**Hand-over note: tracked bomb disposal robot**

I visited a small firm that equips army and police disposal teams, each vehicle to order. They need a remotely driven tracked robot with an arm and a gripper, so that nobody has to walk up to a suspect parcel. They expect 40 a year. Field workshops look after them, and must be able to change a track with hand tools.

What it must do:
- Carry 15 kg in the gripper, 2 m ahead of the tracks, and reach 2.5 m above the ground.
- Take hold of things up to 150 mm across.
- Stay upright with that load at full reach on a 10° slope.
- Climb stairs of 35° with the load, and drive at 4 km/h on the flat.
- Haul on a 20 m line with 200 N, without the line ever overloading the arm.
- Work for two hours on a charge, in rain and mud.

What it must fit:
- Doors with 750 mm clear width.
- A van bay 2.2 m long and 1.35 m high.
- A working mass of 250 kg is wanted. The van's ramp is rated at 350 kg, including whatever the gripper holds.
- The teams keep their consoles: commands at 458 MHz, video at 1.2 GHz.
- The van's charger gives 24 V at 10 A.

Safety:
- One stop button on the vehicle must stop the tracks and the arm, while the operator keeps the picture.
- The arm must not sink when power goes.
- If the batteries give off gas, their space is ventilated to EN 62485.
- Branches and hands catch on such vehicles. A sideways push of 100 N on the top of the video aerial or on a guard must bend nothing.

The operator needs to see the surroundings, the gripper and the way ahead.

## Design

## What the stairs and the far parcel ask

The load is 150 N. I add up the masses as I go and reach about 283 kg, or 298 kg with the load.

- **Stairs, 35°:** 298 × 9.81 × sin 35° = 1,680 N, so 840 N a track. The belt's pitch line runs at 91 mm radius: 76 N m a side.
- **Skid turn on hard ground:** 0.7 × 2,780 N × 0.89 m / 4 = 433 N m. Over tracks 0.564 m apart that is 770 N each, or 70 N m a side.
- **Reach:** the load hangs about 2.0 m from the boom's pivot, which is 300 N m before the boom weighs anything.

Stairs want the weight forward. A parcel at full reach wants it back.

## One weight, wanted in two places

| Layout | At the brief's limits | Verdict |
|---|---|---|
| Fixed hull, longer tracks | 187 mm more ground contact; skid torque rises from 70 to 85 N m | heavier turning, upright front |
| Flippers outside the tracks | two at 60 mm make 674 mm into about 794 mm | misses the door |
| Hull that shifts on its tracks | 187 mm of travel, same width | chosen |

The hull stands on two wheel beams through four 250 mm swing links. They swing 44°, from 24° aft to 20° forward. Sprocket and idler sit on the hull, almost as far apart as the end road wheels on the beam, so the belt path keeps nearly one length. With the hull forward, the idler stands 99 mm ahead of the front road wheel and the belt meets a step with a rake. With the hull aft, the two 24 kg batteries help to balance the arm.

An actuator inside each track loop is the diagonal of this parallelogram.

With 15 kg at full reach and the hull aft, I estimate the centre of mass 0.20 m behind the front wheels' axles and 0.43 m up: arctan (0.20 / 0.43) = 25°, and 23° at worst with the boom raised. With the hull fully forward the vehicle would tip at about 8°. So the control card must let lift, boom pitch and telescope leave their folded places only while the hull is fully aft, and let the hull move only while all three are folded. This interlock isn't in the model yet. It is to read their places from the actuators' potentiometers and the telescope's encoder. Folded, with the load and the hull forward, the centre lies at least 0.28 m back and 0.42 m up, which gives over 30°. That is too little for going down stairs nose first, so there the hull stays aft.

## Two metres of reach in a 2.2 m bay

| Arm | At the brief's limits | Verdict |
|---|---|---|
| Boom of fixed length | folded vehicle about 2.6 m long | too long |
| Telescopic boom on a turntable | the bearing must carry about 800 N m of tilting moment | skid steering already aims the boom |
| Telescopic boom on an arm that folds back | 1.81 m folded | chosen |

The arm is 670 mm between pivots and swings 90°. The boom pitches through 105° and extends by 800 mm.

## The joints against their loads

| Joint | Needs | Has |
|---|---|---|
| Track | 76 N m | 50 rated, 110 peak |
| Hull shift, per side | about 220 N m (210 kg of hull, links 24° aft, on 35°) | 990 N m |
| Lift | about 790 N m at full reach | 1,100 N m: 2 × 4.5 kN × 125 mm |
| Boom pitch | about 5 kN, boom 16° up | 6 kN on a 95 mm lever |
| Telescope | about 1,400 N of guide friction | 1,750 N |
| Head tilt | 150 N × 0.227 m = 34 N m | 55 N m |
| Gripper roll | 7.5 N m, load 50 mm off the axis | 15 N m |
| Jaws | friction of 0.22 at 340 N a pad | rubber pads |
| Winch | 12 N m, where its hub slips | 25 N m |
| Camera tilt | about 1.5 N m | 6 N m |

Ball screw actuators drive lift, pitch and shift, because their load brakes hold without power. The arm turns on two spherical bearings. Each takes about 3.5 kN, which bends its 17 mm pin at about 55 MPa. The bearings align themselves, so the pins in a welded hull need not stand in line.

## Track loop

A 750 W motor with 23:1 gearing turns each sprocket at 130 rpm. The peak pull is 110 N m / 0.091 m = 1,210 N. Two belt lugs share it at 1,210 / (2 × 30 × 42) ≈ 0.5 MPa.

The front idler is sprung with 1,100 N. After 8 mm of recoil at 185 N/mm the force is about 2,600 N and a flange meets the barrel. That stop frees 13 mm of belt, where the lugs need 20 mm to jump. The sprocket's outer ring comes off, so an endless belt can go on.

## Boom and gripper

Square tubes, 55 × 2.5 and 45 × 4, stand on a corner and cannot turn in each other. At full stretch the guides are about 170 mm apart and carry about 3,300 N between them. Each reaction splits over two faces: 3,300 × √2 × 0.3 ≈ 1,400 N of drag. A self-locking 20 × 4 lead screw pushes, driven by belt from a motor alongside.

A 40:1 worm tilts the head. In the gripper, a crosshead moves both fingers, and its spine slides in the palm so that the spindle only pushes and pulls.

The line's drum contains a hub that slips at 12 N m, which is 220 N on the full drum and 247 N on the bare one. Led through an eye at the head, that pull would put an estimated 5.2 kN on the pitch actuator at full reach, boom 16° up. The boom's own weight adds about 2 kN there, and the sum would pass the 6 kN rating. So the line leaves at an eye on the arm: there it adds at most about 247 N × 0.22 m = 54 N m to the lift's 790, which makes 844 of 1,100 N m. The eye stands at 45°, midway between the line's courses with the arm folded and lifted. With the arm folded and a pull straight ahead, the line passes about 3 mm over the lift bar and 15 mm beside the pitch actuator. Where it rubs when it pulls aslant has to be tried.

## Materials and processes for 40 a year

| Pieces | Material | Process, and what it asks |
|---|---|---|
| Hull sides, floor, decks | aluminium 5052-H32 | laser cut, floor folded; sides and floor welded, then sides tapped and reamed |
| Arm, beams, links | steel S355 | laser cut or sawn, welded in jigs; seats reamed afterwards |
| Rear rail, posts, tensioner barrels | steel S235 | sawn or turned, welded |
| Pins, shafts, posts for eyes | 42CrMo4 | turned; sliding journals ground |
| Wheels, idlers, sprockets | aluminium 6061-T6 | turned; sprocket bars milled |
| Boom tubes | aluminium 6061-T6 | sawn; seats broached only at the ends |
| Boom clamps | aluminium 6063-T6 | sawn from one extrusion |
| Bulkhead, gearbox housing, palm | aluminium 6061-T6 | milled from block |
| Bushes, adjuster, crosshead | phosphor bronze | turned or milled |
| Telescope guides | acetal | milled |
| Belts | natural rubber on aramid cord | pressed in two stages; needs two moulds |

Motors, actuators, worm set, bearings, cameras, pan-tilt head and radios are bought.

## Power, stop and leads

Two 12 V, 70 Ah lead-acid batteries give 24 V through a 200 A fuse, an isolator and a contactor. The stop button breaks the contactor's coil circuit and an enable line to the drivers of tracks and arm; either alone stops tracks and arm. Cameras and radio are fed ahead of the contactor and stay on.

Leads into the hull plug into the decks, except those of the two shift actuators, which enter through glands in the hull sides. No wire is fixed to the front hatch. The head's circuits cross the telescope in two coiled leads.

## Assembly and service

Hull, rail, arm and boom sleeve are welded first. Then come final drives, tensioners and bogies, power plate, cards and batteries, decks, arm, belts, boom, head and masts. To change a belt, the fitter screws the adjuster back and takes off five M4 screws and the ring.

## Check

| Target | Verdict |
|---|---|
| 2 m ahead, 2.5 m up | met: 2.21 m with the hull aft, 3.05 m |
| 15 kg at full reach | to be tested; pitch has about a sixth in hand |
| 150 mm grip | to be tested; the pads part 179 mm at their middle, but on the thickest work each splays by over 30° and may push it out, unless friction exceeds tan 30° = 0.58. So such work goes in to the hooks behind the pads, against the palm. The fingers swing 37°, which lets in 2 × (38 + 111.1 sin 37° − 33.4 cos 37°) = 156 mm; 34° would let in only 145. On 150 mm the hooks press with about 420 N each and need friction of 150 / (2 × 420) = 0.18. Their hold on wet work is to be tested too |
| Upright on 10° | to be tested; estimate 25° at full reach, which the control card must allow only with the hull aft, since fully forward it would be 8° |
| 35° stairs | open: 76 N m is 1.5 times the rated torque, so short climbs only. The motor's maker has to say how long it bears that; if not for a whole flight, a larger motor is needed. Then to be tested |
| 4 km/h | met: 4.5 km/h at rated speed |
| 20 m line, 200 N | to be tested; 23 m, and at least 220 N at the drum, less the friction in the arm's eye. The line turns there by about 8° with the arm folded, but by 80° with it fully lifted, where the pull may fall short of 200 N: it does if the friction exceeds ln (220 / 200) / 1.4 = 0.07, and then the eye needs a roller |
| Two hours | to be tested; half of 1.68 kWh allows 420 W on average |
| Rain and mud | to be tested; gasketed decks, O-rings, shaft seals |
| 750 mm door | met: 674 mm, camera facing fore or aft |
| Van bay | met: 1.81 m long, 1.19 m high, folded with the hull aft |
| 250 kg | missed: about 283 kg; will the teams accept that, since the ramp carries it? |
| 350 kg ramp | met: about 298 kg loaded |
| Console, charger | charger met: 24 V socket with a 15 A fuse for its 10 A. Console: 458 MHz and 1.2 GHz fit, but its command protocol and video format have to be asked of the teams |
| Stop, no sinking | to be tested; circuits and brakes provided |
| EN 62485 | met: 11 cm² each of inlet and outlet, 9.4 asked |
| 100 N push | to be tested; aerial socket at 98 MPa, glued joints unproven; winch guard at 100 N × 109 mm / 203 mm³ = 54 MPa, where S235 yields at 235 |
| Track change with hand tools | to be tested |
| Three views | met: overview, gripper and driving cameras |

Besides the motor's open question and the missing interlock, three weak spots remain. The winch line has little room beside the lift bar and the pitch actuator, and may rub when it pulls aslant; if it does, the eye has to move. The telescope has a quarter in hand over a guessed friction, which must be measured on the acetal guides before release. The coiled leads still have to prove their stretch.

design.py (build123d, millimetres) builds the pieces and their assembly, and ends with product, the parts list, where each made piece names the folder of its shop programs. Part 1 of 5:

FILE: design.py
"""Tracked bomb disposal robot: a hull on swing links, a lifting arm, a telescopic boom and a gripper.

x is to the vehicle's right, y forward from the sprocket axis, z up from the ground.
"""

from collections import defaultdict
from contextlib import contextmanager
from math import acos, asin, atan2, cos, degrees, dist, hypot, pi, radians, sin, tan

from build123d import *


def polar(length, angle, start=(0, 0)):
    return (start[0] + length * cos(radians(angle)), start[1] + length * sin(radians(angle)))


def heading(a, b):
    return degrees(atan2(b[1] - a[1], b[0] - a[0]))


def circle_of(diameter, count, first=0):
    return [polar(diameter / 2, first + 360 * k / count) for k in range(count)]


def corners(width, height, centre=(0, 0)):
    return [(centre[0] + i * width / 2, centre[1] + j * height / 2) for i in (-1, 1) for j in (-1, 1)]


X, Y, Z = Vector(1, 0, 0), Vector(0, 1, 0), Vector(0, 0, 1)
SIDES = {1: "right", -1: "left"}

# Standards
PITCH = {3: 0.5, 4: 0.7, 5: 0.8, 6: 1, 8: 1.25, 10: 1.5, 12: 1.75, 14: 1, 16: 1.5, 20: 1.5, 22: 1.5, 24: 1.5, 32: 1.5}
CLEAR = {3: 3.4, 4: 4.5, 5: 5.5, 6: 6.6, 8: 9, 10: 11}
BEARINGS = {"6002": (15, 32, 9), "6004": (20, 42, 12), "6202": (15, 35, 11), "6206": (30, 62, 16), "7201": (12, 32, 10)}
WASHERS = {"Washer M5": (5.3, 10, 1), "Small washer M12": (13, 20, 2), "Thick washer M10": (10.5, 28, 4), "Washer M20": (21, 37, 3), "Idler shim": (20.1, 28, 2)}
LEAD_IN, SEAT_GRIP, DOWEL_GRIP = 0.5, 0.02, 0.03
KEY_AF, KEY_DEPTH, KEY_PILOT = 10.1, 10, 10.5  # socket for an ISO 2936 key of 10

# Running gear; pairs are (y, z)
TRACK_X, TRACK_W, TRACK_T = 282, 90, 10
CORD_W, CORD_T = 86, 2
RIBS, RIB_H, RIB_FOOT, RIB_TOP = 48, 8, 30, 20
LUG_W, LUG_H, LUG_FOOT, LUG_TOP, LUG_WAY = 30, 16, 42, 26, 34  # two lugs take the peak pull of 1,210 N at 0.5 MPa
WHEELS, WHEEL_D, WHEEL_W, WHEEL_PITCH, TYRE_T, TYRE_W = 6, 110, 88, 178, 5, 24
WHEEL_Z = RIB_H + TRACK_T + WHEEL_D / 2
WHEEL_X = TRACK_X - WHEEL_W / 2
WHEEL_SEATS = (4, 60)  # bearings, from the wheel's inner face
LINK_L, LINK_W, LINK_T, LINK_X, LINK_LEAN, LINK_SWING = 250, 60, 12, 203, 24, 44  # the belt path stays within 2 of one length
WHEEL_YS = [91 + k * WHEEL_PITCH for k in range(WHEELS)]
SPROCKET = (0, 299)
SPROCKET_D, SPROCKET_RIM, BARS, BAR_D, BAR_PCD = 172, 182, 10, 12, 158
PEG_D, PEG_L, RING_T, PEGS = 8, 7, 12, circle_of(BAR_PCD, BARS // 2)  # every second bar is spigoted into the ring
LINK_FEET = [(WHEEL_YS[k] + WHEEL_PITCH / 2, WHEEL_Z) for k in (1, 3)]
LINK_TOPS = [polar(LINK_L, 90 + LINK_LEAN, foot) for foot in LINK_FEET]
BEAM_X, BEAM_T, BEAM_H = 223, 12, 56
PIN_D, PIN_COLLAR, BUSH_D, BUSH_L, BUSH_FLANGE, BOSS_D, SPIGOT_D = 25, 6, 30, 25, 2, 44, 20
BOSS_L, BOSS_NECK = 2 * BUSH_L + 4, 40  # two bushes, with room for grease between them
JOURNAL_D, END_FLOAT = PIN_D - 0.1, 0.6  # a bush closes by 0.04 as it is pressed in
IDLER, IDLER_D, IDLER_RISE, IDLER_TRAVEL = (893, 338), 124, 35, (-8, 3)  # the recoil frees 13 of belt at most; the lugs need 20 to jump
IDLER_HUB, IDLER_ARM, IDLER_WEB = 64, 30, (34, 40)  # widths of the head; a disc's web, from the track's middle

# Track tensioner; lengths are measured back from the idler
BARREL_D, BARREL_MOUTH, BARREL_END, IDLER_NECK = 54, 114, 218, 58
BARREL_BORE, BARREL_FLOOR = 40, 204
PLUNGER_D, PLUNGER_THREAD, PLUNGER_TAIL, PLUNGER_END, PLUNGER_KEY = 24, 140, 20, 234, (187, 227)
NECK_D, NECK_L, NECK_PIN = 16, 32, 42
ADJUSTER_HEX, ADJUSTER_FLATS, ADJUSTER_FLANGE, ADJUSTER_END = 14, 10, BARREL_MOUTH + IDLER_TRAVEL[0], 146
KEEPER, FOOT_T, FOOT_MID = 132, 8, 166
SPRING_D, SPRING_WIRE, SPRING_L = 39, 7, BARREL_FLOOR - ADJUSTER_END
FOOT_HOLES = corners(70, 70)

# Hull
HULL_X, SIDE_T, FLOOR_T, FLOOR_Z = 195, 12, 4, 140
INSIDE_X, INSIDE_Z = HULL_X - SIDE_T, FLOOR_Z + FLOOR_T
DECK_Z, DECK_T, GASKET_T, GASKET_SEAT, RIM_T, RIM_W = 392, 5, 2, 1.6, 10, 22
RIM_Z = DECK_Z - DECK_T - GASKET_SEAT - RIM_T
STERN, SEAM, BOW, HORN = -135, 176, 795, 860
HATCH_END = 734  # ahead of it the rim is a fixed deck for the arm's sockets
TUB = [(STERN, RIM_Z), (STERN, 342), (-50, 252), (-30, FLOOR_Z), (720, FLOOR_Z), (BOW, 194), (BOW, RIM_Z)]
DECK_EDGE = HULL_X - RIM_W / 2
REAR_SCREWS = [(s * DECK_EDGE, y) for s in SIDES for y in (STERN + 11, 20, SEAM - 11)] + [(s * 62, y) for s in SIDES for y in (STERN + 11, SEAM - 11)]
FRONT_SCREWS = [(s * DECK_EDGE, HATCH_END - 11 - 150 * k) for s in SIDES for k in range(4)] + [(s * 62, y) for s in SIDES for y in (SEAM + 11, HATCH_END - 11)]
DRIVE_DROOP, DRIVE_SPIGOT, DRIVE_NOSE = 18, 72, 79
DRIVE_KEYS, KEY_L, HUB_FACE, HUB_END = ((25, -32), (30, 96)), 28, 80, 115
HOUSING_HOLES, GEARBOX_HOLES = circle_of(90, 6), circle_of(106, 4, 45)
CHEEK_T, CHEEK_BOLTS = 12, [(y, 352) for y in (520, 670, 740, 810)]
CHEEK_DOWELS = [(y, 352) for y in (555, 775)]
GUSSET_T, GUSSET_BOLTS, GUSSET_HOLES = 8, [(y, 364) for y in (-30, 45, 120)], [(25, 405), (25, 424), (74, 405), (74, 436)]
GLAND, VENTS, VENT_D = (409, 262), [(450, 225), (410, 350)], 32  # 11 cm2 of inlet and of outlet, where EN 62485 asks 9.4
POST_FLANGE, POST_FLANGE_T, POST_HOLES = 68, 10, circle_of(50, 6)
HANDLE_Y, HANDLE_H, HANDLE_FEET = 206, 18, [(-110, 0), (110, 0)]
NOSE_CAMERA = (-80, 320)  # x, z

# Linear actuators: closed length between the eyes, end of the cover tube
ACTUATORS = {"Shift": (560, 514), "Lift": (494, 455), "Pitch": (705, 650)}
ACTUATOR_STROKE = 305
CASE_W, CASE_Z, MOTOR_OFFSET, MOTOR_END, COVER_D, ROD_D, EYE_W, EYE_D = 70, (18, 95), 77, 195, 48, 28, 26, 13
EYE_SEAT = 12  # depth to which an ISO 7379 shoulder enters its post
SHIFT_X, SHIFT_BASE, SHIFT_TIP = 300, (147, 199), (950, 152)
LIFT_X, LIFT_BASE, LIFT_TIP = 280, (222, 448), (695, 593)
CROSS_D, CROSS_L = 30, 2 * (LIFT_X - EYE_W / 2 - 1)
LIFT_D, LIFT_WALL, LIFT_END = 50, 5, 20  # 117 MPa at the left plate under the rated 4.5 kN
LIFT_L = CROSS_L - 2 * LIFT_END
SADDLE_W, SADDLE_L = 36, 50
SADDLE_X = HULL_X - SADDLE_W / 2

# Arm
ARM_PIVOT, BOOM_PIVOT = (855, 450), (315, 847)
ARM_SLOPE, ARM_BOX, ARM_WALL, ARM_FROM, ARM_TO = -26, 70, 3, 115, 595
FORK_T, PLATE_T, PLATE_X, PIN_KEEPER = 8, 6, {1: 130, -1: 86}, [(19, 0)]
PIVOT_BORE, PIVOT_BALL, PIVOT_SEAT, PIVOT_INNER_W, PIVOT_OUTER_W = 17, 25, 30, 14, 10  # ISO 12240-1 spherical plain bearing GE 17
PIVOT_JOURNAL, PIVOT_FLOAT = PIVOT_BORE - 0.03, 1  # the inner rings slide on their pins, which takes up the welded hull's width
TORQUE_D, TORQUE_BORE, TORQUE_L = 40, 26, 2 * (HULL_X - PIN_COLLAR) - PIVOT_INNER_W + PIVOT_OUTER_W - PIVOT_FLOAT
WINCH, DRUM_X, DRUM_L, DRUM_D, DRUM_CORE, WINDING_D = (500, 650), 45, 81, 140, 94, 112
SLIP_HUB_D, SLIP_D, SLIP_FLANGE, SLIP_FACE, SLIP_SEAT, SLIP_L = 36, 58, 82, 6, 11, 40  # the winch's slip hub, inside the drum
SLIP_HOLES, MAGNET_D, MAGNET_T = circle_of(71, 4, 45), 6, 2.5
WINCH_HOLES = circle_of(70, 4, 45)
LINE_GUIDE, LINE_RISE, FAIRLEAD_OUT = (470, -4), 45, 22  # along and above the arm's axis; the winch line leaves here, beside the pitch actuator
PITCH_X, PITCH_BASE = 105, (1085, 495)

# Boom; lengths run along it from the point above its pivot
BOOM_RISE, BOOM_OFFSET = 4, 102
BOOM_ORIGIN = polar(BOOM_OFFSET, 90 + BOOM_RISE, BOOM_PIVOT)
PITCH_LUG = (177, -67)
PITCH_TIP = polar(PITCH_LUG[1], 90 + BOOM_RISE, polar(PITCH_LUG[0], BOOM_RISE, BOOM_ORIGIN))
CRADLE_W, KEEL = ARM_BOX - 2 * BUSH_FLANGE - END_FLOAT, 48
OUTER, OUTER_WALL, OUTER_FROM, OUTER_L, TUBE_R = 55, 2.5, -104, 1002, 5
INNER, INNER_WALL, INNER_L, BOOM_END = 45, 4, 980, 1070
STROKE, STROKE_OUT, PISTON_L, GUIDE_L = 800, 160, 30, 30
SLEEVE_FROM, SLEEVE_L, SLEEVE_LEVERS = -98, 338, (16, 212)
SHIELD_FROM, SHIELD_L, SHIELD_T, SHIELD_SCREW = 70, 76, 2, 128
COLLAR_FROM, COLLAR_L, COLLAR_LEVERS = 655, 100, (16,)
MOUTH, MOUTH_L, MOUTH_LIP, GUIDE_FLANGE = 64, 26, 4, 4
TUBE_PLAY = 0.8  # on every face that is as extruded, within 0.4 across the flats
INNER_BORE, OUTER_BORE = INNER - 2 * INNER_WALL, OUTER - 2 * OUTER_WALL
INNER_SEAT, OUTER_SEAT = INNER_BORE + TUBE_PLAY, OUTER_BORE + TUBE_PLAY  # broached in the tubes' ends, true to their outsides
SEAT_PLAY, SEAT_LEAD_IN, PLUG_SPIGOT, PISTON_SPIGOT = 0.1, 1, 50, 40
EAR_X, EAR_H = -57, 14
CAN_X, CAN_D, CAN_L, CAN_WALL, CAN_SCREWS = 100.7, 110, 220, 4, (-90, -30, 90)  # the centres that a 396 belt asks for
HOUSING_D, COVER_L, COVER_WALL, COVER_BLEND, BAND_L, BAND_TO = 114, 63, 4, 6, 25, -112
REAR_SPIGOT, FRONT_SPIGOT, SPIGOT_SCREW, SPIGOT_PLAY = 17, 17, 4.5, 0.2
GROOVE_FROM, GROOVE_W, GROOVE_DEPTH = 12, 2.7, 1.5  # squeezes a 2 mm O-ring by a quarter
RELIEF, RELIEF_L, PILOT_L = 1, 9, 8.5  # the screw holes lie in a wider mouth, which the O-ring passes untouched
CAN_THREAD, CAN_RUN_OUT = 6.5, 3  # depth, and pitches drilled past it: the holes in the spigots stay blind
RAMP_ANGLE = 30  # leads the O-ring from that mouth into the sealing bore
RAMP_L = RELIEF / tan(radians(RAMP_ANGLE))
CAN_PORT = (-45, 26)  # angle and place of the port for the leak test
BULKHEAD_FROM = BAND_TO - BAND_L - REAR_SPIGOT
FLANGE_HOLES, BOOM_MOTOR_HOLES, MOTOR_SLIDE = corners(58, 58), circle_of(50, 4), 1.5  # the motor slides either way to tension its belt
PULLEY_TEETH, BELT_PITCH, BELT_W = (100, 20), 3, 15  # GT3 3M, 7.5 teeth in mesh
LEAD_BOX, LEAD_BOX_T, LEAD_BOX_SOCKETS = 100, 34, [(4, 21), (32, 21)]  # on the sleeve's lower ear
LEAD_STRAPS, LEAD_DS = (256, 496), (7, 5)

# Head; pairs are (x, height above the boom's axis)
PLUG_T, HEAD_PLATE_T = 8, 10
MODULE, WHEEL_TEETH, WORM_D, WORM_L, WHEEL_FACE = 2, 40, 24, 36, 16
WORM_CENTRES = (MODULE * WHEEL_TEETH + WORM_D) / 2
WORM_X, TILT_UP, TILT_HALF, TILT_TOP, TILT_X, TILT_W = 100, 34, 57, 74, 78, 54
TILT_ALONG = BOOM_END + PLUG_T + HEAD_PLATE_T + TILT_HALF
TILT = polar(TILT_UP, 90 + BOOM_RISE, polar(TILT_ALONG, BOOM_RISE, BOOM_ORIGIN))
TILT_COVER_HOLES = [polar(51, a) for a in (20, 160, 235, 305)]
TILT_MOUNTS = corners(28, 39, (107, TILT_UP - 27.5))
TILT_MOTOR_HOLES, PLUG_HOLES, CARRIER_HOLES = corners(66, 66), circle_of(30, 4), circle_of(42, 4, 45)
TILT_KEY, TILT_SWING, PLUG_DOWELS = (-13, 12), 90, circle_of(26, 2, 45)
STOP_R, STOP_D, STOP_L, STOP_SEAT = 29.5, 8, 22, 14  # a pin in the worm wheel meets one of two in the housing
STOP_PINS = [polar(STOP_R, -90 - BOOM_RISE + s * (TILT_SWING + 2 * degrees(asin((STOP_D + 0.05) / 2 / STOP_R)))) for s in SIDES]
JUNCTION, JUNCTION_T, JUNCTION_HOLES, JUNCTION_SOCKETS = (5, 92), 34, [(-28, 0), (28, 0)], [(0, 18), (0, -18)]
GRIP_X, CARRIER_W, CARRIER_T, CARRIER_DROP = 197, 106, 5, 46
ROLL_D, ROLL_FROM, ROLL_TO, ROLL_FLANGE = 76, -60, 35, 44
ROLL_FEET, PALM_HOLES = corners(44, 56, (0, -12)), corners(28, 42)
GRIP_CAMERA_UP, GRIP_CAMERA_HOLES = 102, (-40, 10)
FINGER_PIVOT, FINGER_L, FINGER_T, FINGER_TAIL, TAIL_D, FINGER_SWING = (38, 48), 150, 12, 24, 12, 37  # lets work of 156 in to the hooks
TAIL = polar(FINGER_TAIL, 180 + FINGER_SWING / 2)
JAW_TRAVEL, PAD_T, PAD_L, JAW_GAP, JAW_MOTOR_L = -2 * TAIL[1], 3, 30, 1, 60
SHOE_W, SHOE_T, HOOK_L, HOOK_ANGLE = 32, 3, 60, 50  # the hooks draw thick work against the palm
CROSSHEAD_L, PALM_L = 28, FINGER_PIVOT[1] + 34
SPINE_W, SPINE_T, SPINE_L, SPINE_PLAY = 13, 26, 40, 0.1  # the crosshead's spine runs in a slot in each cheek of the palm
SPINE_FROM = FINGER_PIVOT[1] + TAIL[1] - CROSSHEAD_L / 2
JAW_STOPS = [(s * 14.5, FINGER_PIVOT[1] + (JAW_TRAVEL + CROSSHEAD_L + 8) / 2 + 0.05) for s in SIDES]

# Stern
RAIL, RAIL_D, RAIL_L = (-192, 385), 25, 524
RAIL_BOLTS = [(-118, 360), (-72, 360), (-85, 325)]
POST_X, POST_D, POST_FOOT, POST_TOPS, SHELF_T, TOW_T = 220, 35, 360, {1: 700, -1: 560}, 12, 20
MAST, MAST_D, MAST_L, SOCKET_L, RADOME_D, RADOME_H = (152, -170), 22, 322, 62, 98, 106
WHIP, WHIP_L = (-158, -240), 180  # outside the circle that the camera sweeps
PEDESTAL_TOP, PEDESTAL_REAR, PEDESTAL_T, TABLE_T = 588, -52, 5, 8
PAN, PAN_Z, CAMERA_TILT_Z, CAMERA_DIP, YOKE_H = (-224, -58), PEDESTAL_TOP + TABLE_T, 704, 10, 68
PAN_NECK, CAMERA_L = 34, 200  # looking straight down, the camera clears the pedestal by 8
PAN_HOLES = circle_of(101.6, 4)  # the 4 inch bolt circle of pan-tilt heads
YOKE_HOLES, CAMERA_X, LAMP_X, TRAY_W = [(15, -24), (15, 0), (15, 24)], 48, -14, 128
TRAY_X = 19

# Electrics
BATTERY, BATTERY_Y, BAR_W, BAR_H = (168, 260, 208), 552, 20, 15
BATTERY_X = BATTERY[0] / 2 + 0.25
LINER_T, LINER_GAP = 4, 2.7
STOP_YS = [BATTERY_Y + s * ((BATTERY[1] + BAR_W) / 2 + LINER_GAP) for s in (-1, 1)]
STOP_X = BATTERY_X + BATTERY[0] / 2 + LINER_GAP
SHELF_X, POWER_T, PILLAR_L, MOUNT_H, CARD_TRAY_T, STANDOFF_L = 58, 5, 115, 15, 4, 8
POWER_Z = INSIDE_Z + BAR_H + POWER_T
CARD_TRAY_Z = POWER_Z + PILLAR_L + MOUNT_H
CARD_Z = CARD_TRAY_Z + CARD_TRAY_T + STANDOFF_L
PILLAR_YS, POWER_SCREW_Y, FLOOR_RAIL_L = (218, 382), 15, 394
DRIVER, DRIVER_HOLES = (0, 85), corners(80, 110)
CONTACTOR, BREAKERS, UNIT_HOLES = (0, 205), {"Axis": (0, 312), "Control": (0, 265)}, [(-36, 0), (36, 0)]
DIODE, DIODE_H, DIODE_HOLES, DIODE_STUDS = (0, 366), 12, [(-15, 0), (15, 0)], [(-7.5, -6), (7.5, -6)]  # SOT-227
HULL_BOND = (-60, -1)  # on the rear battery stop
CARD, CARD_T = (150, 90), 1.6
CARD_HOLES = corners(CARD[0] - 10, CARD[1] - 10)
MOTOR_CARDS, CONTROL_CARD, RADIO = {"Axis card": (88, 252), "Boom card": (88, 350)}, (-88, 252), (-100, 350)
LOOM_YS, RISER, RISER_D = (470, 575), (0, 262), 24
CROSSING = {"aerial": -158, "camera": -126, "transmitter": -84, "stop": -34, "left lift": -8, "right lift": 88}  # x of the leads that pass under the seam

# Deck fittings: (x, y)
ISOLATOR, STOP_BUTTON = (-76, 15), (96, -30)
SWITCH_HOLE, SWITCH_NOTCH, ISOLATOR_H, ISOLATOR_STUDS = 22.3, (24.1, 3.2), 30, [(0, -15), (0, 15)]  # IEC 60947-5-1 mounting
SOCKET_NECK, BOW_ROW = 28, 764
SOCKETS = {"winch": (-156, BOW_ROW), "head": (-112, BOW_ROW), "telescope": (-62, BOW_ROW), "pitch": (0, BOW_ROW),
           "left lift": (-66, 124), "right lift": (88, 132), "camera": (-128, 92), "mast": (40, 123), "video": (120, -92), "whip": (-150, -88), "charge": (-15, 50)}
SOCKET_Z = {name: DECK_Z if y < SEAM else RIM_Z + RIM_T for name, (_, y) in SOCKETS.items()}
PLUGGED = [name for name in SOCKETS if name != "charge"]


# Sketches and features


def wrapped(*discs):
    """The outline of a band drawn anticlockwise round discs (x, y, radius); it leaves a disc of negative radius outside."""
    runs = tangents(discs)
    edges = []
    for (x, y, r), (_, arrive, before), (leave, ahead, after) in zip(discs, runs[-1:] + runs[:-1], runs):
        if r:
            turn = (after - before) % 360 if r > 0 else -((before - after) % 360)
            edges.append(Edge.make_three_point_arc(arrive, polar(r, before + turn / 2, (x, y)), leave))
        edges.append(Edge.make_line(leave, ahead))
    return Face(Wire(edges))


def tangents(discs):
    """From each disc to the next: start, end and the direction of the outward normal."""
    runs = []
    for a, b in zip(discs, [*discs[1:], discs[0]]):
        normal = heading(a, b) - 90 + degrees(asin((a[2] - b[2]) / dist(a[:2], b[:2])))
        runs.append((polar(a[2], normal, a), polar(b[2], normal, b), normal))
    return runs


def rounded(*points):
    """An anticlockwise polygon of (x, y) or (x, y, corner radius)."""
    discs = []
    for a, p, b in zip([points[-1], *points], points, [*points[1:], points[0]]):
        turn = (heading(p, b) - heading(a, p) + 180) % 360 - 180
        r = (p[2] if len(p) > 2 else 0) * (1 if turn > 0 else -1)
        discs.append((*polar(r / cos(radians(turn / 2)), heading(a, p) + 90 + turn / 2, p), r))
    return wrapped(*discs)


def panel(x0, x1, y0, y1, r=0):
    return rounded((x0, y0, r), (x1, y0, r), (x1, y1, r), (x0, y1, r))


def mirrored(points):
    """A right half, listed from bottom to top, and its left half."""
    return [*points, *((-p[0], *p[1:]) for p in reversed(points))]


def folded(points, t, r):
    """The section of a sheet that lies t thick to the left of a line, with inner bend radius r."""
    near, far = [points[0]], [polar(t, heading(*points[:2]) + 90, points[0])]
    for a, p, b in zip(points, points[1:], points[2:]):
        turn = (heading(p, b) - heading(a, p) + 180) % 360 - 180
        near.append((*p, r + t if turn > 0 else r))
        far.append((*polar(t / cos(radians(turn / 2)), heading(a, p) + 90 + turn / 2, p), r if turn > 0 else r + t))
    return rounded(*near, points[-1], polar(t, heading(*points[-2:]) + 90, points[-1]), *reversed(far))


def half_section(*points, lead_in=LEAD_IN):
    """A turned piece's section from (diameter, z), anticlockwise; square outside corners get a lead-in."""
    ring, outline = [(d / 2, z) for d, z in points], []
    for a, p, b in zip([ring[-1], *ring], ring, [*ring[1:], ring[0]]):
        square = abs((heading(p, b) - heading(a, p)) % 360 - 90) < 0.1
        if lead_in and square and p[0] and min(dist(a, p), dist(p, b)) > 2.5 * lead_in:
            outline += [polar(lead_in, heading(p, a), p), polar(lead_in, heading(p, b), p)]
        else:
            outline.append(p)
    return Face(Wire.make_polygon([(r, 0, z) for r, z in outline]))


def steps(start, *lands):
    """Points of a stepped diameter from z = start: each land is (diameter, z at its end)."""
    starts = [start, *(z for _, z in lands)]
    return [p for z0, (d, z1) in zip(starts, lands) for p in ((d, z0), (d, z1))]


def turned(start, outside, bore=None, lead_in=LEAD_IN):
    """Revolves the lands of the outside and of the bore about z."""
    inside = steps(start, *(bore or [(0, outside[-1][1])]))
    revolve(half_section(*steps(start, *outside), *reversed(inside), lead_in=lead_in), Axis.Z)


def annulus(bore, outside, height):
    return Solid.revolve(half_section((bore, 0), (outside, 0), (outside, height), (bore, height), lead_in=0), 360, Axis.Z)


def face_at(origin, normal, x_dir=None):
    normal = Vector(normal)
    return Plane(origin=origin, z_dir=normal, x_dir=x_dir or (X if abs(normal.X) < 1e-6 else Z.cross(normal)))


def level(z):
    return Plane.XY.offset(z)


def underside(z=0):
    """A face that looks down; its y runs against the piece's."""
    return face_at((0, 0, z), -Z)


def radial(radius, angle, z):
    return face_at((*polar(radius, angle), z), (*polar(1, angle), 0))


def bosses(face, d, height, points=((0, 0),), mode=Mode.ADD):
    with Locations(*[face.location * Pos(*p) for p in points]):
        Cylinder(d / 2, abs(height), align=(Align.CENTER, Align.CENTER, Align.MIN if height > 0 else Align.MAX), mode=mode)


def holes(face, d, depth, points=((0, 0),)):
    bosses(face, d, -depth, points, Mode.SUBTRACT)


def tapped(face, size, depth, points=((0, 0),), run_out=4):
    """Blind threads; the tap drill goes run_out pitches further and ends in its point."""
    core, drilled = round(size - PITCH[size], 1), depth + run_out * PITCH[size]
    section = half_section((0, -drilled - 0.3 * core), (core, -drilled), (core, -depth), (size, -depth), (size, 0), (0, 0), lead_in=0)
    with Locations(*[face.location * Pos(*p) for p in points]):
        add(Solid.revolve(section, 360, Axis.Z), mode=Mode.SUBTRACT)


def raise_by(outline, height, face=Plane.XY, mode=Mode.ADD):
    extrude(face * outline, amount=height, dir=face.z_dir, mode=mode)


def sink(outline, depth, face):
    raise_by(outline, -depth, face, Mode.SUBTRACT)


def square(side, r):
    return panel(-side / 2, side / 2, -side / 2, side / 2, r)


def key_seat(shaft_d, width, depth, z0, z1):
    slot = wrapped((0, z0 + width / 2, width / 2), (0, z1 - width / 2, width / 2))
    sink(slot, depth, Plane.YZ.offset(shaft_d / 2))


def keyway(width, reach, z0, z1):
    sink(panel(0, reach, -width / 2, width / 2), z1 - z0, level(z1))


def hexagon(across):
    return rounded(*circle_of(across / cos(pi / 6), 6))


def key_pilot(face):
    """The hole that a hexagon socket is broached in, with room for the chips."""
    drilled = KEY_DEPTH + 3
    section = half_section((0, -drilled - 0.3 * KEY_PILOT), (KEY_PILOT, -drilled), (KEY_PILOT, 0), (0, 0), lead_in=0)
    with Locations(face):
        add(Solid.revolve(section, 360, Axis.Z), mode=Mode.SUBTRACT)


def chamfer_end(end):
    """Chamfers the outline of the lowest (0) or highest (-1) face."""
    chamfer(faces().sort_by(Axis.Z)[end].outer_wire().edges(), SEAT_LEAD_IN)


# Hull


def make_hull_floor():
    with BuildPart() as floor:
        raise_by(folded(TUB, FLOOR_T, 6), 2 * INSIDE_X, Plane.YZ.offset(-INSIDE_X))
        holes(face_at((NOSE_CAMERA[0], BOW, NOSE_CAMERA[1]), Y), 20.5, FLOOR_T)
    return floor.part


def turned_by(points, angle, centre):
    return [polar(hypot(*p), heading((0, 0), p) + angle, centre) for p in points]


def make_hull_side():
    top = level(SIDE_T)
    with BuildPart() as side:
        raise_by(rounded(TUB[0], *[(*p, 6) for p in TUB[1:5]], (HORN, 240, 20), (HORN, RIM_Z, 6)), SIDE_T)
        holes(top, DRIVE_SPIGOT + 0.4, SIDE_T, [SPROCKET])
        holes(top, SPIGOT_D, SIDE_T, [*LINK_TOPS, SHIFT_BASE])
        holes(top, 16, SIDE_T, [GLAND])
        holes(top, 8 - DOWEL_GRIP, SIDE_T, CHEEK_DOWELS)
        holes(top, VENT_D + 0.5, SIDE_T, VENTS)
        holes(top, 6, SIDE_T, turned_by(HOUSING_HOLES + GEARBOX_HOLES, -DRIVE_DROOP, SPROCKET) + GUSSET_BOLTS)
        holes(top, 8, SIDE_T, turned_by(FOOT_HOLES, IDLER_RISE, polar(-FOOT_MID, IDLER_RISE, IDLER)) + CHEEK_BOLTS + RAIL_BOLTS + shifted(POST_HOLES, SHIFT_BASE))
    return side.part


def hatchways(t):
    """The two openings under the decks; the front one steps round the saddles."""
    x, neck, shoulder = HULL_X - RIM_W, HULL_X - SADDLE_W - RIM_W, LIFT_BASE[0] + SADDLE_L / 2 + RIM_W
    sink(panel(-x, x, STERN + RIM_W, SEAM - RIM_W, 10), t, level(t))
    sink(rounded(*mirrored([(neck, SEAM + RIM_W, 10), (neck, shoulder, 10), (x, shoulder, 10), (x, HATCH_END - RIM_W, 10)])), t, level(t))


def saddle_notches(t, y0):
    y1, x = LIFT_BASE[0] + SADDLE_L / 2 + 6, HULL_X - SADDLE_W - 6
    for x0, x1 in ((x, HULL_X + 10), (-HULL_X - 10, -x)):
        sink(panel(x0, x1, y0, y1, 5), t, level(t))


def make_hull_rim():
    with BuildPart() as rim:
        raise_by(panel(-HULL_X, HULL_X, STERN, BOW, 3), RIM_T)
        hatchways(RIM_T)
        holes(level(RIM_T), 6, RIM_T, REAR_SCREWS + FRONT_SCREWS)
        holes(level(RIM_T), 20.5, RIM_T, [p for p in SOCKETS.values() if p[1] > SEAM])
    return rim.part


def make_deck_gasket():
    with BuildPart() as gasket:
        raise_by(panel(-HULL_X, HULL_X, STERN, HATCH_END, 3), GASKET_T)
        hatchways(GASKET_T)
        saddle_notches(GASKET_T, SEAM)
        holes(level(GASKET_T), 12.2, GASKET_T, REAR_SCREWS + FRONT_SCREWS)  # washers in these stop the squeeze at 20%
    return gasket.part


def make_rear_deck():
    top = level(DECK_T)
    with BuildPart() as deck:
        raise_by(panel(0.5 - HULL_X, HULL_X - 0.5, STERN - 3, SEAM - 0.5, 4), DECK_T)
        holes(top, CLEAR[6], DECK_T, REAR_SCREWS)
        holes(top, 20.5, DECK_T, [p for p in SOCKETS.values() if p[1] < SEAM])
        holes(top, SWITCH_HOLE, DECK_T, [ISOLATOR, STOP_BUTTON])
        for point in (ISOLATOR, STOP_BUTTON):
            sink(Pos(*point) * panel(0, SWITCH_NOTCH[0] - SWITCH_HOLE / 2, -SWITCH_NOTCH[1] / 2, SWITCH_NOTCH[1] / 2), DECK_T, top)
    return deck.part


def make_front_deck():
    """The hatch over batteries, fuses and cards; no wire is fixed to it."""
    top = level(DECK_T)
    with BuildPart() as deck:
        raise_by(panel(0.5 - HULL_X, HULL_X - 0.5, SEAM + 0.5, HATCH_END, 4), DECK_T)
        saddle_notches(DECK_T, SEAM - 10)  # open aft, so that the deck slides out from under the cross bar
        holes(top, CLEAR[6], DECK_T, FRONT_SCREWS)
        holes(top, CLEAR[6], DECK_T, shifted(HANDLE_FEET, (0, HANDLE_Y)))
    return deck.part


def make_saddle():
    """Its origin is on the cross bar's axis, which lies along z."""
    drop = LIFT_BASE[1] - RIM_Z - RIM_T
    with BuildPart() as saddle:
        raise_by(panel(-SADDLE_L / 2, SADDLE_L / 2, -drop, -4, 2), SADDLE_W)
        holes(level(SADDLE_W), CROSS_D, SADDLE_W)
        tapped(face_at((0, -10, SADDLE_W / 2), Y), 10, 28)
    return saddle.part


def eye_seat(face):
    """Takes an ISO 7379 shoulder screw, 13 x M10."""
    tapped(face, 10, EYE_SEAT + 20)
    holes(face, EYE_D, EYE_SEAT)


def make_lift_bar():
    with BuildPart() as bar:
        tube(LIFT_D, LIFT_WALL, LIFT_L)
    return bar.part


def make_lift_bar_end():
    with BuildPart() as end:
        turned(-25, [(LIFT_D - 2 * LIFT_WALL - 0.4, 0), (LIFT_D - 1, 6), (CROSS_D, LIFT_END)], lead_in=1)
        eye_seat(level(LIFT_END))
    return end.part


def make_cross_bar():
    with BuildPart() as bar:
        Cylinder(CROSS_D / 2, CROSS_L)
        eye_seat(level(CROSS_L / 2))
        eye_seat(underside(-CROSS_L / 2))
        holes(Plane.YZ.offset(CROSS_D / 2), 10.5, CROSS_D, [(0, s * SADDLE_X) for s in SIDES])
    return bar.part


def make_cheek():
    with BuildPart() as cheek:
        raise_by(wrapped((466, 341, 6), (850, 345, 10), (*ARM_PIVOT, 36), (700, 470, -60), (466, 394, 6)), CHEEK_T)
        holes(level(CHEEK_T), SPIGOT_D, CHEEK_T, [ARM_PIVOT])
        holes(level(CHEEK_T), CLEAR[8], CHEEK_T, CHEEK_BOLTS)
        holes(level(CHEEK_T), 8 + DOWEL_GRIP, CHEEK_T, CHEEK_DOWELS)
    return cheek.part


def make_gusset():
    with BuildPart() as gusset:
        raise_by(rounded((-42, 354, 3), (134, 354, 3), (134, 478, 5), (-10, 428, 10), (-42, 396, 3)), GUSSET_T)
        holes(level(GUSSET_T), CLEAR[6], GUSSET_T, GUSSET_BOLTS)
        holes(level(GUSSET_T), 6, GUSSET_T, GUSSET_HOLES)
    return gusset.part


def make_battery_stop():
    x, y = STOP_X, BAR_W / 2
    with BuildPart() as stop:
        raise_by(rounded(*mirrored([(x + 9, -y, 2), (x + 9, y + 20, 2), (x, y + 20, 2), (x, y, 8)])), SIDE_T)
        holes(level(SIDE_T), 8, SIDE_T)
        holes(level(SIDE_T), 6, SIDE_T, [HULL_BOND])  # the lug's seat is left bare
    return stop.part


def make_floor_rail():
    with BuildPart() as rail:
        raise_by(panel(-BAR_W / 2, BAR_W / 2, 0, FLOOR_RAIL_L), BAR_H)
        holes(level(BAR_H), 6, BAR_H, [(0, y) for y in (POWER_SCREW_Y, *PILLAR_YS)])
    return rail.part


def make_battery_strap():
    with BuildPart() as strap:
        raise_by(panel(-22, 22, STOP_YS[0] - 13, STOP_YS[1] + 13, 8), PLATE_T)
        holes(level(PLATE_T), CLEAR[8], PLATE_T, [(0, y) for y in STOP_YS])
    return strap.part


def shifted(points, *centres):
    return [(cx + x, cy + y) for cx, cy in centres for x, y in points]


def make_power_plate():
    with BuildPart() as plate:
        raise_by(panel(-70, 70, 3, FLOOR_RAIL_L, 6), POWER_T)
        holes(level(POWER_T), CLEAR[6], POWER_T, [(s * SHELF_X, y) for s in SIDES for y in (POWER_SCREW_Y, *PILLAR_YS)])
        holes(level(POWER_T), 4, POWER_T, shifted(DRIVER_HOLES, DRIVER) + shifted(DIODE_HOLES, DIODE) + shifted(UNIT_HOLES, CONTACTOR, *BREAKERS.values()))
    return plate.part


def make_card_tray():
    top = level(CARD_TRAY_T)
    with BuildPart() as tray:
        raise_by(panel(-166, 166, 204, 398, 6), CARD_TRAY_T)
        holes(top, CLEAR[6], CARD_TRAY_T, [(s * SHELF_X, y) for s in SIDES for y in PILLAR_YS])
        holes(top, 3, CARD_TRAY_T, shifted(CARD_HOLES, *MOTOR_CARDS.values(), CONTROL_CARD))
        holes(top, 4, CARD_TRAY_T, shifted(UNIT_HOLES, RADIO))
        holes(top, RISER_D, CARD_TRAY_T, [RISER])
    return tray.part


# Track drive; z runs outward from the hull side's inner face


def make_drive_housing():
    _, seat, width = BEARINGS["6206"]
    with BuildPart() as housing:
        turned(0, [(DRIVE_SPIGOT, SIDE_T), (104, SIDE_T + 10), (76, DRIVE_NOSE)], [(seat - SEAT_GRIP, width), (55, 55), (seat - SEAT_GRIP, DRIVE_NOSE)])
        holes(level(SIDE_T + 10), CLEAR[6], 10, HOUSING_HOLES)
    return housing.part


def make_drive_shaft():
    with BuildPart() as shaft:
        turned(-56, [(24.98, -6), (37, 0), (30.01, 71), (29.97, 114)])
        tapped(level(114), 10, 24)
        for d, z in DRIVE_KEYS:
            key_seat(d, 8, 4, z - KEY_L / 2, z + KEY_L / 2)  # DIN 6885 A 8 x 7
    return shaft.part


def make_drive_spacer():
    with BuildPart() as spacer:
        turned(16, [(37, 55)], [(30.3, 55)])
    return spacer.part


BAR_FROM, BAR_TO = (TRACK_X - INSIDE_X + s * LUG_WAY / 2 for s in (-1, 1))
PEG_TO = BAR_TO + PEG_L
DRUM_FROM, DRUM_TO = (TRACK_X - INSIDE_X + s * TRACK_W / 2 for s in (-1, 1))


def make_seal_sleeve():
    with BuildPart() as sleeve:
        turned(71, [(40, HUB_FACE)], [(30.05, HUB_FACE)])
    return sleeve.part


def make_sprocket_blank():
    with BuildPart() as blank:
        turned(DRUM_FROM, [(SPROCKET_D, PEG_TO)], [(160, 70), (96, HUB_FACE), (30, HUB_END), (60, PEG_TO)])
    return blank.part


def make_sprocket():
    with BuildPart() as sprocket:
        add(make_sprocket_blank())
        revolve(half_section((52, HUB_FACE + 7), (112, HUB_FACE + 7), (112, BAR_FROM), (SPROCKET_RIM, BAR_FROM), (SPROCKET_RIM, PEG_TO), (52, PEG_TO), lead_in=0), Axis.Z, mode=Mode.SUBTRACT)
        bosses(level(BAR_FROM), BAR_D, LUG_WAY, circle_of(BAR_PCD, BARS))
        bosses(level(BAR_TO), PEG_D, PEG_L, PEGS)
        tapped(level(PEG_TO), 4, 13, PEGS)
        keyway(8, 18.3, HUB_FACE, HUB_END)
    return sprocket.part


def make_sprocket_ring():
    with BuildPart() as ring:
        turned(BAR_TO, [(SPROCKET_D, DRUM_TO + 1), (SPROCKET_RIM, DRUM_TO + 5)], [(135, BAR_TO + RING_T), (166, DRUM_TO + 5)])
        holes(underside(BAR_TO), CLEAR[4], RING_T, PEGS)
        holes(underside(BAR_TO), PEG_D + 0.1, PEG_L + 0.5, PEGS)
    return ring.part


def make_sprocket_washer():
    with BuildPart() as washer:
        bosses(Plane.XY, 44, 5)
        holes(level(5), CLEAR[10], 5)
    return washer.part


def track_discs(out):
    return [(*SPROCKET, SPROCKET_D / 2 + out), (WHEEL_YS[0], WHEEL_Z, WHEEL_D / 2 + out),
            (WHEEL_YS[-1], WHEEL_Z, WHEEL_D / 2 + out), (*IDLER, IDLER_D / 2 + out)]


def track_stations():
    """Even places on the cord line, y outward, starting between two of the sprocket's bars."""
    cord = wrapped(*track_discs(TRACK_T / 2)).outer_wire()
    first = cord.param_at_point(polar((SPROCKET_D + TRACK_T) / 2, 144, SPROCKET))
    shares = [(first + k / RIBS) % 1 for k in range(RIBS)]
    return [Pos(cord @ u) * Rot(Z=heading((0, 0), tuple(cord % u)) + 180) for u in shares]


def make_track_cords():
    """The band lies on the carcass all round, on the pitch line, and the tread covers both its edges."""
    with BuildPart() as cords:
        raise_by(wrapped(*track_discs((TRACK_T + CORD_T) / 2)), CORD_W, level(-CORD_W / 2))
        sink(wrapped(*track_discs((TRACK_T - CORD_T) / 2)), TRACK_W, level(TRACK_W / 2))
    return cords.part


def make_track_carcass():  # moulded to the outline that it has on the wheels, not as a round ring
    """The inner ply and the drive lugs, 85 Shore A."""
    face, ply = TRACK_T / 2, wrapped(*track_discs((TRACK_T - CORD_T) / 2))
    lug = rounded(*mirrored([(LUG_TOP / 2, -face - LUG_H), (LUG_FOOT / 2, 1 - face)]))
    with BuildPart() as carcass:
        extrude(ply - wrapped(*track_discs(0)), amount=TRACK_W / 2, both=True)
        with BuildSketch():
            add([place * lug for place in track_stations()])
            add(wrapped(*track_discs(2)), mode=Mode.INTERSECT)
        extrude(amount=LUG_W / 2, both=True)
    return carcass.part


def make_track():
    """The tread, 65 Shore A, cured onto the carcass and the cords."""
    face = TRACK_T / 2
    rib = rounded(*mirrored([(RIB_FOOT / 2, face - 3), (RIB_TOP / 2, face + RIB_H + 1)]))
    with BuildPart() as track:
        with BuildSketch():
            add(wrapped(*track_discs(TRACK_T)))
            add([place * rib for place in track_stations()])
            add(wrapped(*track_discs(TRACK_T + RIB_H)), mode=Mode.INTERSECT)
            add(wrapped(*track_discs((TRACK_T - CORD_T) / 2)), mode=Mode.SUBTRACT)
        extrude(amount=TRACK_W / 2, both=True)
        add(make_track_cords(), mode=Mode.SUBTRACT)
    return track.part


# Suspension


def make_swing_link():
    with BuildPart() as link:
        raise_by(wrapped((0, 0, LINK_W / 2), (LINK_L, 0, LINK_W / 2)), LINK_T)
        holes(level(LINK_T), BOSS_NECK + 0.3, LINK_T, [(0, 0), (LINK_L, 0)])
    return link.part


def make_boss_blank():
    with BuildPart() as blank:
        turned(0, [(BOSS_NECK, LINK_T), (BOSS_D, BOSS_L)], [(BUSH_D - 0.4, BOSS_L)], lead_in=1)
    return blank.part


def make_link_boss():
    with BuildPart() as boss:
        add(make_boss_blank())
        holes(level(BOSS_L), BUSH_D, BOSS_L)
        holes(radial(BOSS_D / 2, 0, BOSS_L / 2), 6, BOSS_D / 2)
    return boss.part


def make_bush():
    with BuildPart() as bush:
        turned(-BUSH_L, [(BUSH_D + 0.05, 0), (38, BUSH_FLANGE)], [(PIN_D, BUSH_FLANGE)])
    return bush.part


def stud_end(grip, d=SPIGOT_D):
    """M20 x 1.5 thread, its relief, and a spigot through a plate that ends at z = 0."""
    return -grip - 11, [(20, -grip - 1), (17.6, 3 - grip), (d - 0.03, 0)]


PIVOT_PIN_END, LINK_PIN_END = PIN_COLLAR + PIVOT_INNER_W + 3, PIN_COLLAR + 2 * BUSH_FLANGE + BOSS_L + END_FLOAT


def make_pivot_pin(stock=0):
    """The journal is hardened and ground; stock is what the lathe leaves on its diameter."""
    start, end = stud_end(CHEEK_T)
    with BuildPart() as pin:
        turned(start, [*end, (38, PIN_COLLAR - 1), (20.5, PIN_COLLAR), (PIVOT_JOURNAL + stock, PIVOT_PIN_END)])
    return pin.part


def make_link_pin(stock=0):
    start, end = stud_end(SIDE_T)
    with BuildPart() as pin:
        turned(start, [*end, (38, PIN_COLLAR), (JOURNAL_D + stock, LINK_PIN_END)])
        tapped(level(LINK_PIN_END), 8, 16)
    return pin.part


def make_pin_washer():
    with BuildPart() as washer:
        bosses(Plane.XY, 36, 3)
        holes(level(3), 8.5, 3)
    return washer.part


def eye_post(length, foot, d, grip=SIDE_T, spigot=SPIGOT_D):
    start, end = stud_end(grip, spigot)
    with BuildPart() as post:
        turned(start, [*end, (foot, 6), (d, length)])
        eye_seat(level(length))
    return post.part


def make_hull_post():
    """Six screws keep the flange seated up to 720 N m; the actuator's peak gives 620."""
    length = SHIFT_X - EYE_W / 2 - 1 - HULL_X
    with BuildPart() as post:
        turned(1 - SIDE_T, [(SPIGOT_D - 0.05, 0), (POST_FLANGE, POST_FLANGE_T), (32, length)])
        eye_seat(level(length))
        holes(level(POST_FLANGE_T), CLEAR[8], POST_FLANGE_T, POST_HOLES)
    return post.part


def make_beam_post():
    return eye_post(SHIFT_X - EYE_W / 2 - 1 - BEAM_X - BEAM_T, 38, 26)


def make_wheel_beam():
    r = BEAM_H / 2
    with BuildPart() as beam:
        raise_by(wrapped((WHEEL_YS[0], WHEEL_Z, r), (WHEEL_YS[-1], WHEEL_Z, r), (*SHIFT_TIP, 24), (860, WHEEL_Z + r + 50, -50)), BEAM_T)
        holes(level(BEAM_T), SPIGOT_D, BEAM_T, [*LINK_FEET, SHIFT_TIP, *((y, WHEEL_Z) for y in WHEEL_YS)])
    return beam.part


AXLE_FROM = stud_end(BEAM_T)[0]


def make_wheel_axle_blank():
    start, end = stud_end(BEAM_T)
    seat, nut = (WHEEL_X - BEAM_X - BEAM_T + z for z in (WHEEL_SEATS[0], WHEEL_SEATS[1] + BEARINGS["6202"][2]))
    with BuildPart() as blank:
        turned(start, [*end, (31, seat - 2), (19.5, seat), (15, nut - 2.5), (9.4, nut + 0.5), (12, nut + 18)])
        key_pilot(underside(start))
    return blank.part


def make_wheel_axle():
    """A key in its inner end holds it while either nut is tightened."""
    with BuildPart() as axle:
        add(make_wheel_axle_blank())
        sink(hexagon(KEY_AF), KEY_DEPTH, underside(AXLE_FROM))
    return axle.part


def make_road_wheel():
    _, seat, width = BEARINGS["6202"]
    bed, lip, tread = WHEEL_D - 2 * TYRE_T, WHEEL_D - 4, (WHEEL_W - LUG_WAY) / 2
    edge = tread - TYRE_W
    outside = steps(0, (lip, edge), (bed, tread), (50, WHEEL_W - tread), (bed, WHEEL_W - edge), (lip, WHEEL_W))
    bore = steps(0, (seat - SEAT_GRIP, WHEEL_SEATS[0] + width), (30, WHEEL_SEATS[1]), (seat - SEAT_GRIP, WHEEL_W - 12), (37, WHEEL_W - 2), (94, WHEEL_W))
    with BuildPart() as wheel:
        revolve(half_section(*outside, *reversed(bore)), Axis.Z)
    return wheel.part


def tube(d, wall, length):
    bosses(Plane.XY, d, length)
    holes(level(length), d - 2 * wall, length)


def make_tyre():
    with BuildPart() as tyre:
        tube(WHEEL_D, TYRE_T, TYRE_W)
    return tyre.part


def spacer(bore, outside, length):
    with BuildPart() as ring:
        turned(0, [(outside, length)], [(bore + 0.25, length)], lead_in=0.3)
    return ring.part


def make_wheel_spacer():
    return spacer(15, 19.5, WHEEL_SEATS[1] - WHEEL_SEATS[0] - BEARINGS["6202"][2])


IDLER_SEAT, IDLER_AXLE_FROM = IDLER_HUB / 2 - BEARINGS["6004"][2], -IDLER_WEB[1] - 5


def make_idler_spacer():
    return spacer(20, 25, 2 * IDLER_SEAT)


def make_idler_disc():
    """z runs outward from the middle of the track. It is dished over the head, so that its tread lies round its own bearing."""
    outer, (web, seat) = TRACK_W / 2, IDLER_WEB
    with BuildPart() as disc:
        turned(LUG_WAY / 2 + 1, [(IDLER_D, outer)], [(IDLER_D - 16, web), (20.05, seat), (36, outer - 2), (IDLER_D - 12, outer)])
    return disc.part


def make_idler_axle_blank():
    end = IDLER_WEB[1] - 1
    with BuildPart() as blank:
        turned(IDLER_AXLE_FROM, [(30, -IDLER_WEB[1]), (20, end)])
        tapped(level(end), 10, 24)
        key_pilot(underside(IDLER_AXLE_FROM))
    return blank.part


def make_idler_axle():
    """A key in its head holds it while the screw in its other end clamps the discs and the inner rings."""
    with BuildPart() as axle:
        add(make_idler_axle_blank())
        sink(hexagon(KEY_AF), KEY_DEPTH, underside(IDLER_AXLE_FROM))
    return axle.part

def make_idler_head():
    """Its bearings stand 52 apart: the bottomed spring's 2.6 kN on one disc puts 2.9 kN on one that bears 5."""
    _, seat, width = BEARINGS["6004"]
    top, bottom = level(IDLER_HUB / 2), underside(-IDLER_HUB / 2)
    with BuildPart() as head:
        raise_by(wrapped((0, 0, 28), (2 - IDLER_NECK, 16, 2), (2 - IDLER_NECK, -16, 2)), IDLER_ARM, level(-IDLER_ARM / 2))
        bosses(top, 54, -IDLER_HUB)
        holes(top, 37, IDLER_HUB)
        for face in (top, bottom):
            holes(face, seat - SEAT_GRIP, width)
        holes(face_at((-IDLER_NECK, 0, 0), -X), NECK_D, NECK_L + 2)
        holes(top, 6 - DOWEL_GRIP, IDLER_HUB, [(-NECK_PIN, 0)])
    return head.part


def make_plunger():
    """z runs forward from the idler head's neck. The cross pin and the key lie in one plane, which keeps the idler's axle level."""
    with BuildPart() as plunger:
        turned(IDLER_NECK - PLUNGER_END, [(PLUNGER_TAIL - 0.1, IDLER_NECK - PLUNGER_THREAD), (PLUNGER_D, 0), (NECK_D - 0.04, NECK_L)])
        key_seat(PLUNGER_TAIL, 6, 3.5, IDLER_NECK - PLUNGER_KEY[1], IDLER_NECK - PLUNGER_KEY[0])  # DIN 6885 A 6 x 6
        holes(radial(NECK_D / 2, 0, IDLER_NECK - NECK_PIN), 6 + DOWEL_GRIP, NECK_D)
    return plunger.part


ADJUSTER_L = ADJUSTER_END - ADJUSTER_FLANGE + ADJUSTER_HEX


def make_adjuster_blank():
    flange, keeper, body = ADJUSTER_END - ADJUSTER_FLANGE, ADJUSTER_END - KEEPER, BARREL_BORE - 0.1
    with BuildPart() as blank:
        turned(0, [(body, keeper - 3 - IDLER_TRAVEL[1]), (33, keeper + 4 - IDLER_TRAVEL[0]), (body, flange), (BARREL_D - 1, ADJUSTER_L)], [(PLUNGER_D, ADJUSTER_L)])
    return blank.part


def make_track_adjuster():
    """Screws the idler 16 in or out, 18 of belt each way, until its flange stands 8 off the barrel. z runs forward from the spring."""
    with BuildPart() as adjuster:
        add(make_adjuster_blank())
        sink(square(70, 0) - hexagon(41), ADJUSTER_FLATS, level(ADJUSTER_L))
    return adjuster.part


BARREL_L, FLOOR_L = BARREL_END - BARREL_MOUTH, BARREL_END - BARREL_FLOOR


def make_barrel_blank():
    with BuildPart() as blank:
        turned(0, [(BARREL_D, BARREL_L)], [(0, FLOOR_L), (BARREL_BORE, BARREL_L)], lead_in=1)
        holes(level(FLOOR_L), PLUNGER_TAIL, FLOOR_L)
    return blank.part


def make_tensioner_barrel():
    with BuildPart() as barrel:
        add(make_barrel_blank())
        keyway(6.05, 12.8, 0, FLOOR_L)
        holes(radial(BARREL_D / 2, 0, BARREL_END - KEEPER), 6, 14)
    return barrel.part


WEB_L = TRACK_X - BARREL_D / 2 - HULL_X - FOOT_T


def make_tensioner_web():
    with BuildPart() as web:
        raise_by(panel(0, WEB_L, -42, 42), 12, level(-6))
    return web.part


def make_tensioner_foot():
    with BuildPart() as foot:
        raise_by(panel(-52, 52, -48, 48, 12), FOOT_T)
        holes(level(FOOT_T), CLEAR[8], FOOT_T, FOOT_HOLES)
    return foot.part


def make_tensioner_spring():
    with BuildPart() as spring:
        tube(SPRING_D, SPRING_WIRE, SPRING_L)
    return spring.part


# Arm


def bored_tube(d, length, mouth):
    """A tube with the same mouth, as (diameter, depth), at both ends."""
    revolve(half_section((d, 0), (d, length), *[(bore, length - z) for bore, z in mouth], *reversed(mouth)), Axis.Z)


def make_torque_tube(stock=0):
    """Stock is what the lathe leaves in the bearings' seats, which are reamed on the welded arm."""
    seat = PIVOT_SEAT - SEAT_GRIP - stock
    mouth = [(PIVOT_SEAT + 1, 0), (seat, LEAD_IN + stock / 2), (seat, PIVOT_OUTER_W), (TORQUE_BORE, PIVOT_OUTER_W)]
    with BuildPart() as pipe:
        bored_tube(TORQUE_D, TORQUE_L, mouth)
    return pipe.part


def box_tube(side, wall, r, length):
    raise_by(square(side, r), length)
    sink(square(side - 2 * wall, r - wall), length, level(length))


def make_arm_beam():
    with BuildPart() as beam:
        box_tube(ARM_BOX, ARM_WALL, 6, ARM_TO - ARM_FROM)
    return beam.part


def make_beam_cap():
    with BuildPart() as cap:
        raise_by(square(ARM_BOX - 3, 5), 3)
        holes(level(3), 5, 3)  # vent
    return cap.part


def make_fork_plate():
    with BuildPart() as plate:
        raise_by(wrapped((0, 0, 32), (200, -21, 6), (200, 21, 6)), FORK_T)
        holes(level(FORK_T), PIN_D, FORK_T)
        holes(level(FORK_T), 5, FORK_T, PIN_KEEPER)
    return plate.part


def tube_holes():
    holes(level(PLATE_T), TORQUE_D + 0.3, PLATE_T, [ARM_PIVOT])
    holes(level(PLATE_T), LIFT_D + 0.3, PLATE_T, [LIFT_TIP])


GUIDE_EYE = polar(LINE_GUIDE[1], 90 + ARM_SLOPE, polar(LINE_GUIDE[0], ARM_SLOPE, BOOM_PIVOT))


def make_arm_web():
    front, rear = (polar(along, ARM_SLOPE, BOOM_PIVOT) for along in (ARM_TO - 22, 400))
    with BuildPart() as web:
        raise_by(wrapped((*ARM_PIVOT, 32), (*front, 14), (*rear, 14), (*LIFT_TIP, 36)), PLATE_T)
        tube_holes()
    return web.part


def make_arm_plate():
    with BuildPart() as plate:
        raise_by(wrapped((*ARM_PIVOT, 34), (*LIFT_TIP, 42), (*WINCH, 86)), PLATE_T)
        tube_holes()
        holes(level(PLATE_T), 25.3, PLATE_T, [WINCH])
        holes(level(PLATE_T), CLEAR[6], PLATE_T, shifted(WINCH_HOLES, WINCH))
        holes(level(PLATE_T), 5, PLATE_T, shifted(circle_of(38, 3), WINCH))
    return plate.part


def make_pitch_lever():
    with BuildPart() as lever:
        raise_by(wrapped((*ARM_PIVOT, 32), (1053, 437, 20), (*PITCH_BASE, 16), (1035, 472, -12)), PLATE_T)
        holes(level(PLATE_T), TORQUE_D + 0.3, PLATE_T, [ARM_PIVOT])
        holes(level(PLATE_T), EYE_D, PLATE_T, [PITCH_BASE])
    return lever.part


def make_winch_guard():
    with BuildPart() as guard:
        raise_by(folded([(-75, -30), (-53, -60), (70, -116)], 3, 4), WINCH_L - 20, Plane.YZ.offset(-PLATE_X[-1]))
    return guard.part


DRUM_WEB = DRUM_L - BUSH_L - 3


def make_drum_blank():
    bore = steps(0, (SLIP_FLANGE + 1, SLIP_SEAT), (SLIP_D + 0.1, SLIP_L + 2), (0, DRUM_WEB), (BUSH_D, DRUM_L))
    with BuildPart() as blank:
        revolve(half_section(*steps(0, (DRUM_D, 4), (DRUM_CORE, DRUM_L - 4), (DRUM_D, DRUM_L)), *reversed(bore)), Axis.Z)
    return blank.part


def make_winch_drum():
    with BuildPart() as drum:
        add(make_drum_blank())
        tapped(underside(SLIP_SEAT), 5, 13, SLIP_HOLES)
        holes(level(DRUM_WEB), MAGNET_D + 0.1, MAGNET_T)
        holes(Plane.XZ.offset(DRUM_CORE / 2), 8, DRUM_CORE, [(-34, DRUM_WEB)])  # the line is knotted through this
    return drum.part


def make_drum_pin():
    with BuildPart() as pin:
        turned(-22, [(JOURNAL_D, 0), (49, 5), (20, 14)], [(12, 14)])
        holes(level(5), CLEAR[5], 5, circle_of(38, 3))
    return pin.part


# Boom; z runs along it and y points down


CRADLE_NIPPLE = Plane(Pos(0, -BOOM_OFFSET) * radial(28, 225, CRADLE_W / 2).location)


def make_cradle():
    """Drawn from the side: x along the boom, y up."""
    along, up = PITCH_LUG
    with BuildPart() as cradle:
        raise_by(wrapped((0, -BOOM_OFFSET, 28), (along, up - 2, 20), (along + 18, -KEEL - 2, 2), (-48, -KEEL - 4, 4)), CRADLE_W)
        holes(level(CRADLE_W), BUSH_D, CRADLE_W, [(0, -BOOM_OFFSET)])
        holes(level(CRADLE_W), PIN_D, CRADLE_W, [PITCH_LUG])
        sink(wrapped((50, -83, 22), (125, -75, 14)), CRADLE_W, level(CRADLE_W))
        holes(CRADLE_NIPPLE, 6, 20)
    return cradle.part


FORK_X = ARM_BOX / 2 + FORK_T


def make_boom_pin(stock=0):
    with BuildPart() as pin:
        turned(-2 * FORK_X - 0.2, [(JOURNAL_D + stock, 0), (49, 5)])
        holes(level(5), CLEAR[5], 5, PIN_KEEPER)
        tapped(underside(-2 * FORK_X - 0.2), 8, 16)
    return pin.part


def make_pitch_post():
    return eye_post(PITCH_X - EYE_W / 2 - 1 - CRADLE_W / 2, 36, 30, CRADLE_W + 2, PIN_D)


CLAMP_CORNER, SLIT = (OUTER + TUBE_PLAY) / 2 ** 0.5 - 1.5, 5
CLAMP_OUTLINE = [(-70, -EAR_H), (-32, -EAR_H), (-3, -43), (3, -43), (43, -3), (43, 3), (24, 22), (24, KEEL), (-24, KEEL), (-24, 22), (-32, EAR_H), (-70, EAR_H)]
CLAMP_BORE = mirrored([(1.5, -CLAMP_CORNER), (CLAMP_CORNER, -1.5), (CLAMP_CORNER, 1.5), (1.5, CLAMP_CORNER)])


def clamp(length, levers):
    """A slit sleeve round the outer tube, with ears on its left and a keel below."""
    with BuildPart() as sleeve:
        raise_by(rounded(*CLAMP_OUTLINE), length)
        sink(rounded(*CLAMP_BORE), length, level(length))
        sink(panel(-80, 0, -SLIT / 2, SLIT / 2), length, level(length))
        for z in levers:
            holes(face_at((EAR_X, -EAR_H, z), -Y), 8, 2 * EAR_H)
            holes(face_at((EAR_X, -EAR_H, z), -Y), CLEAR[8], EAR_H)
    return sleeve.part
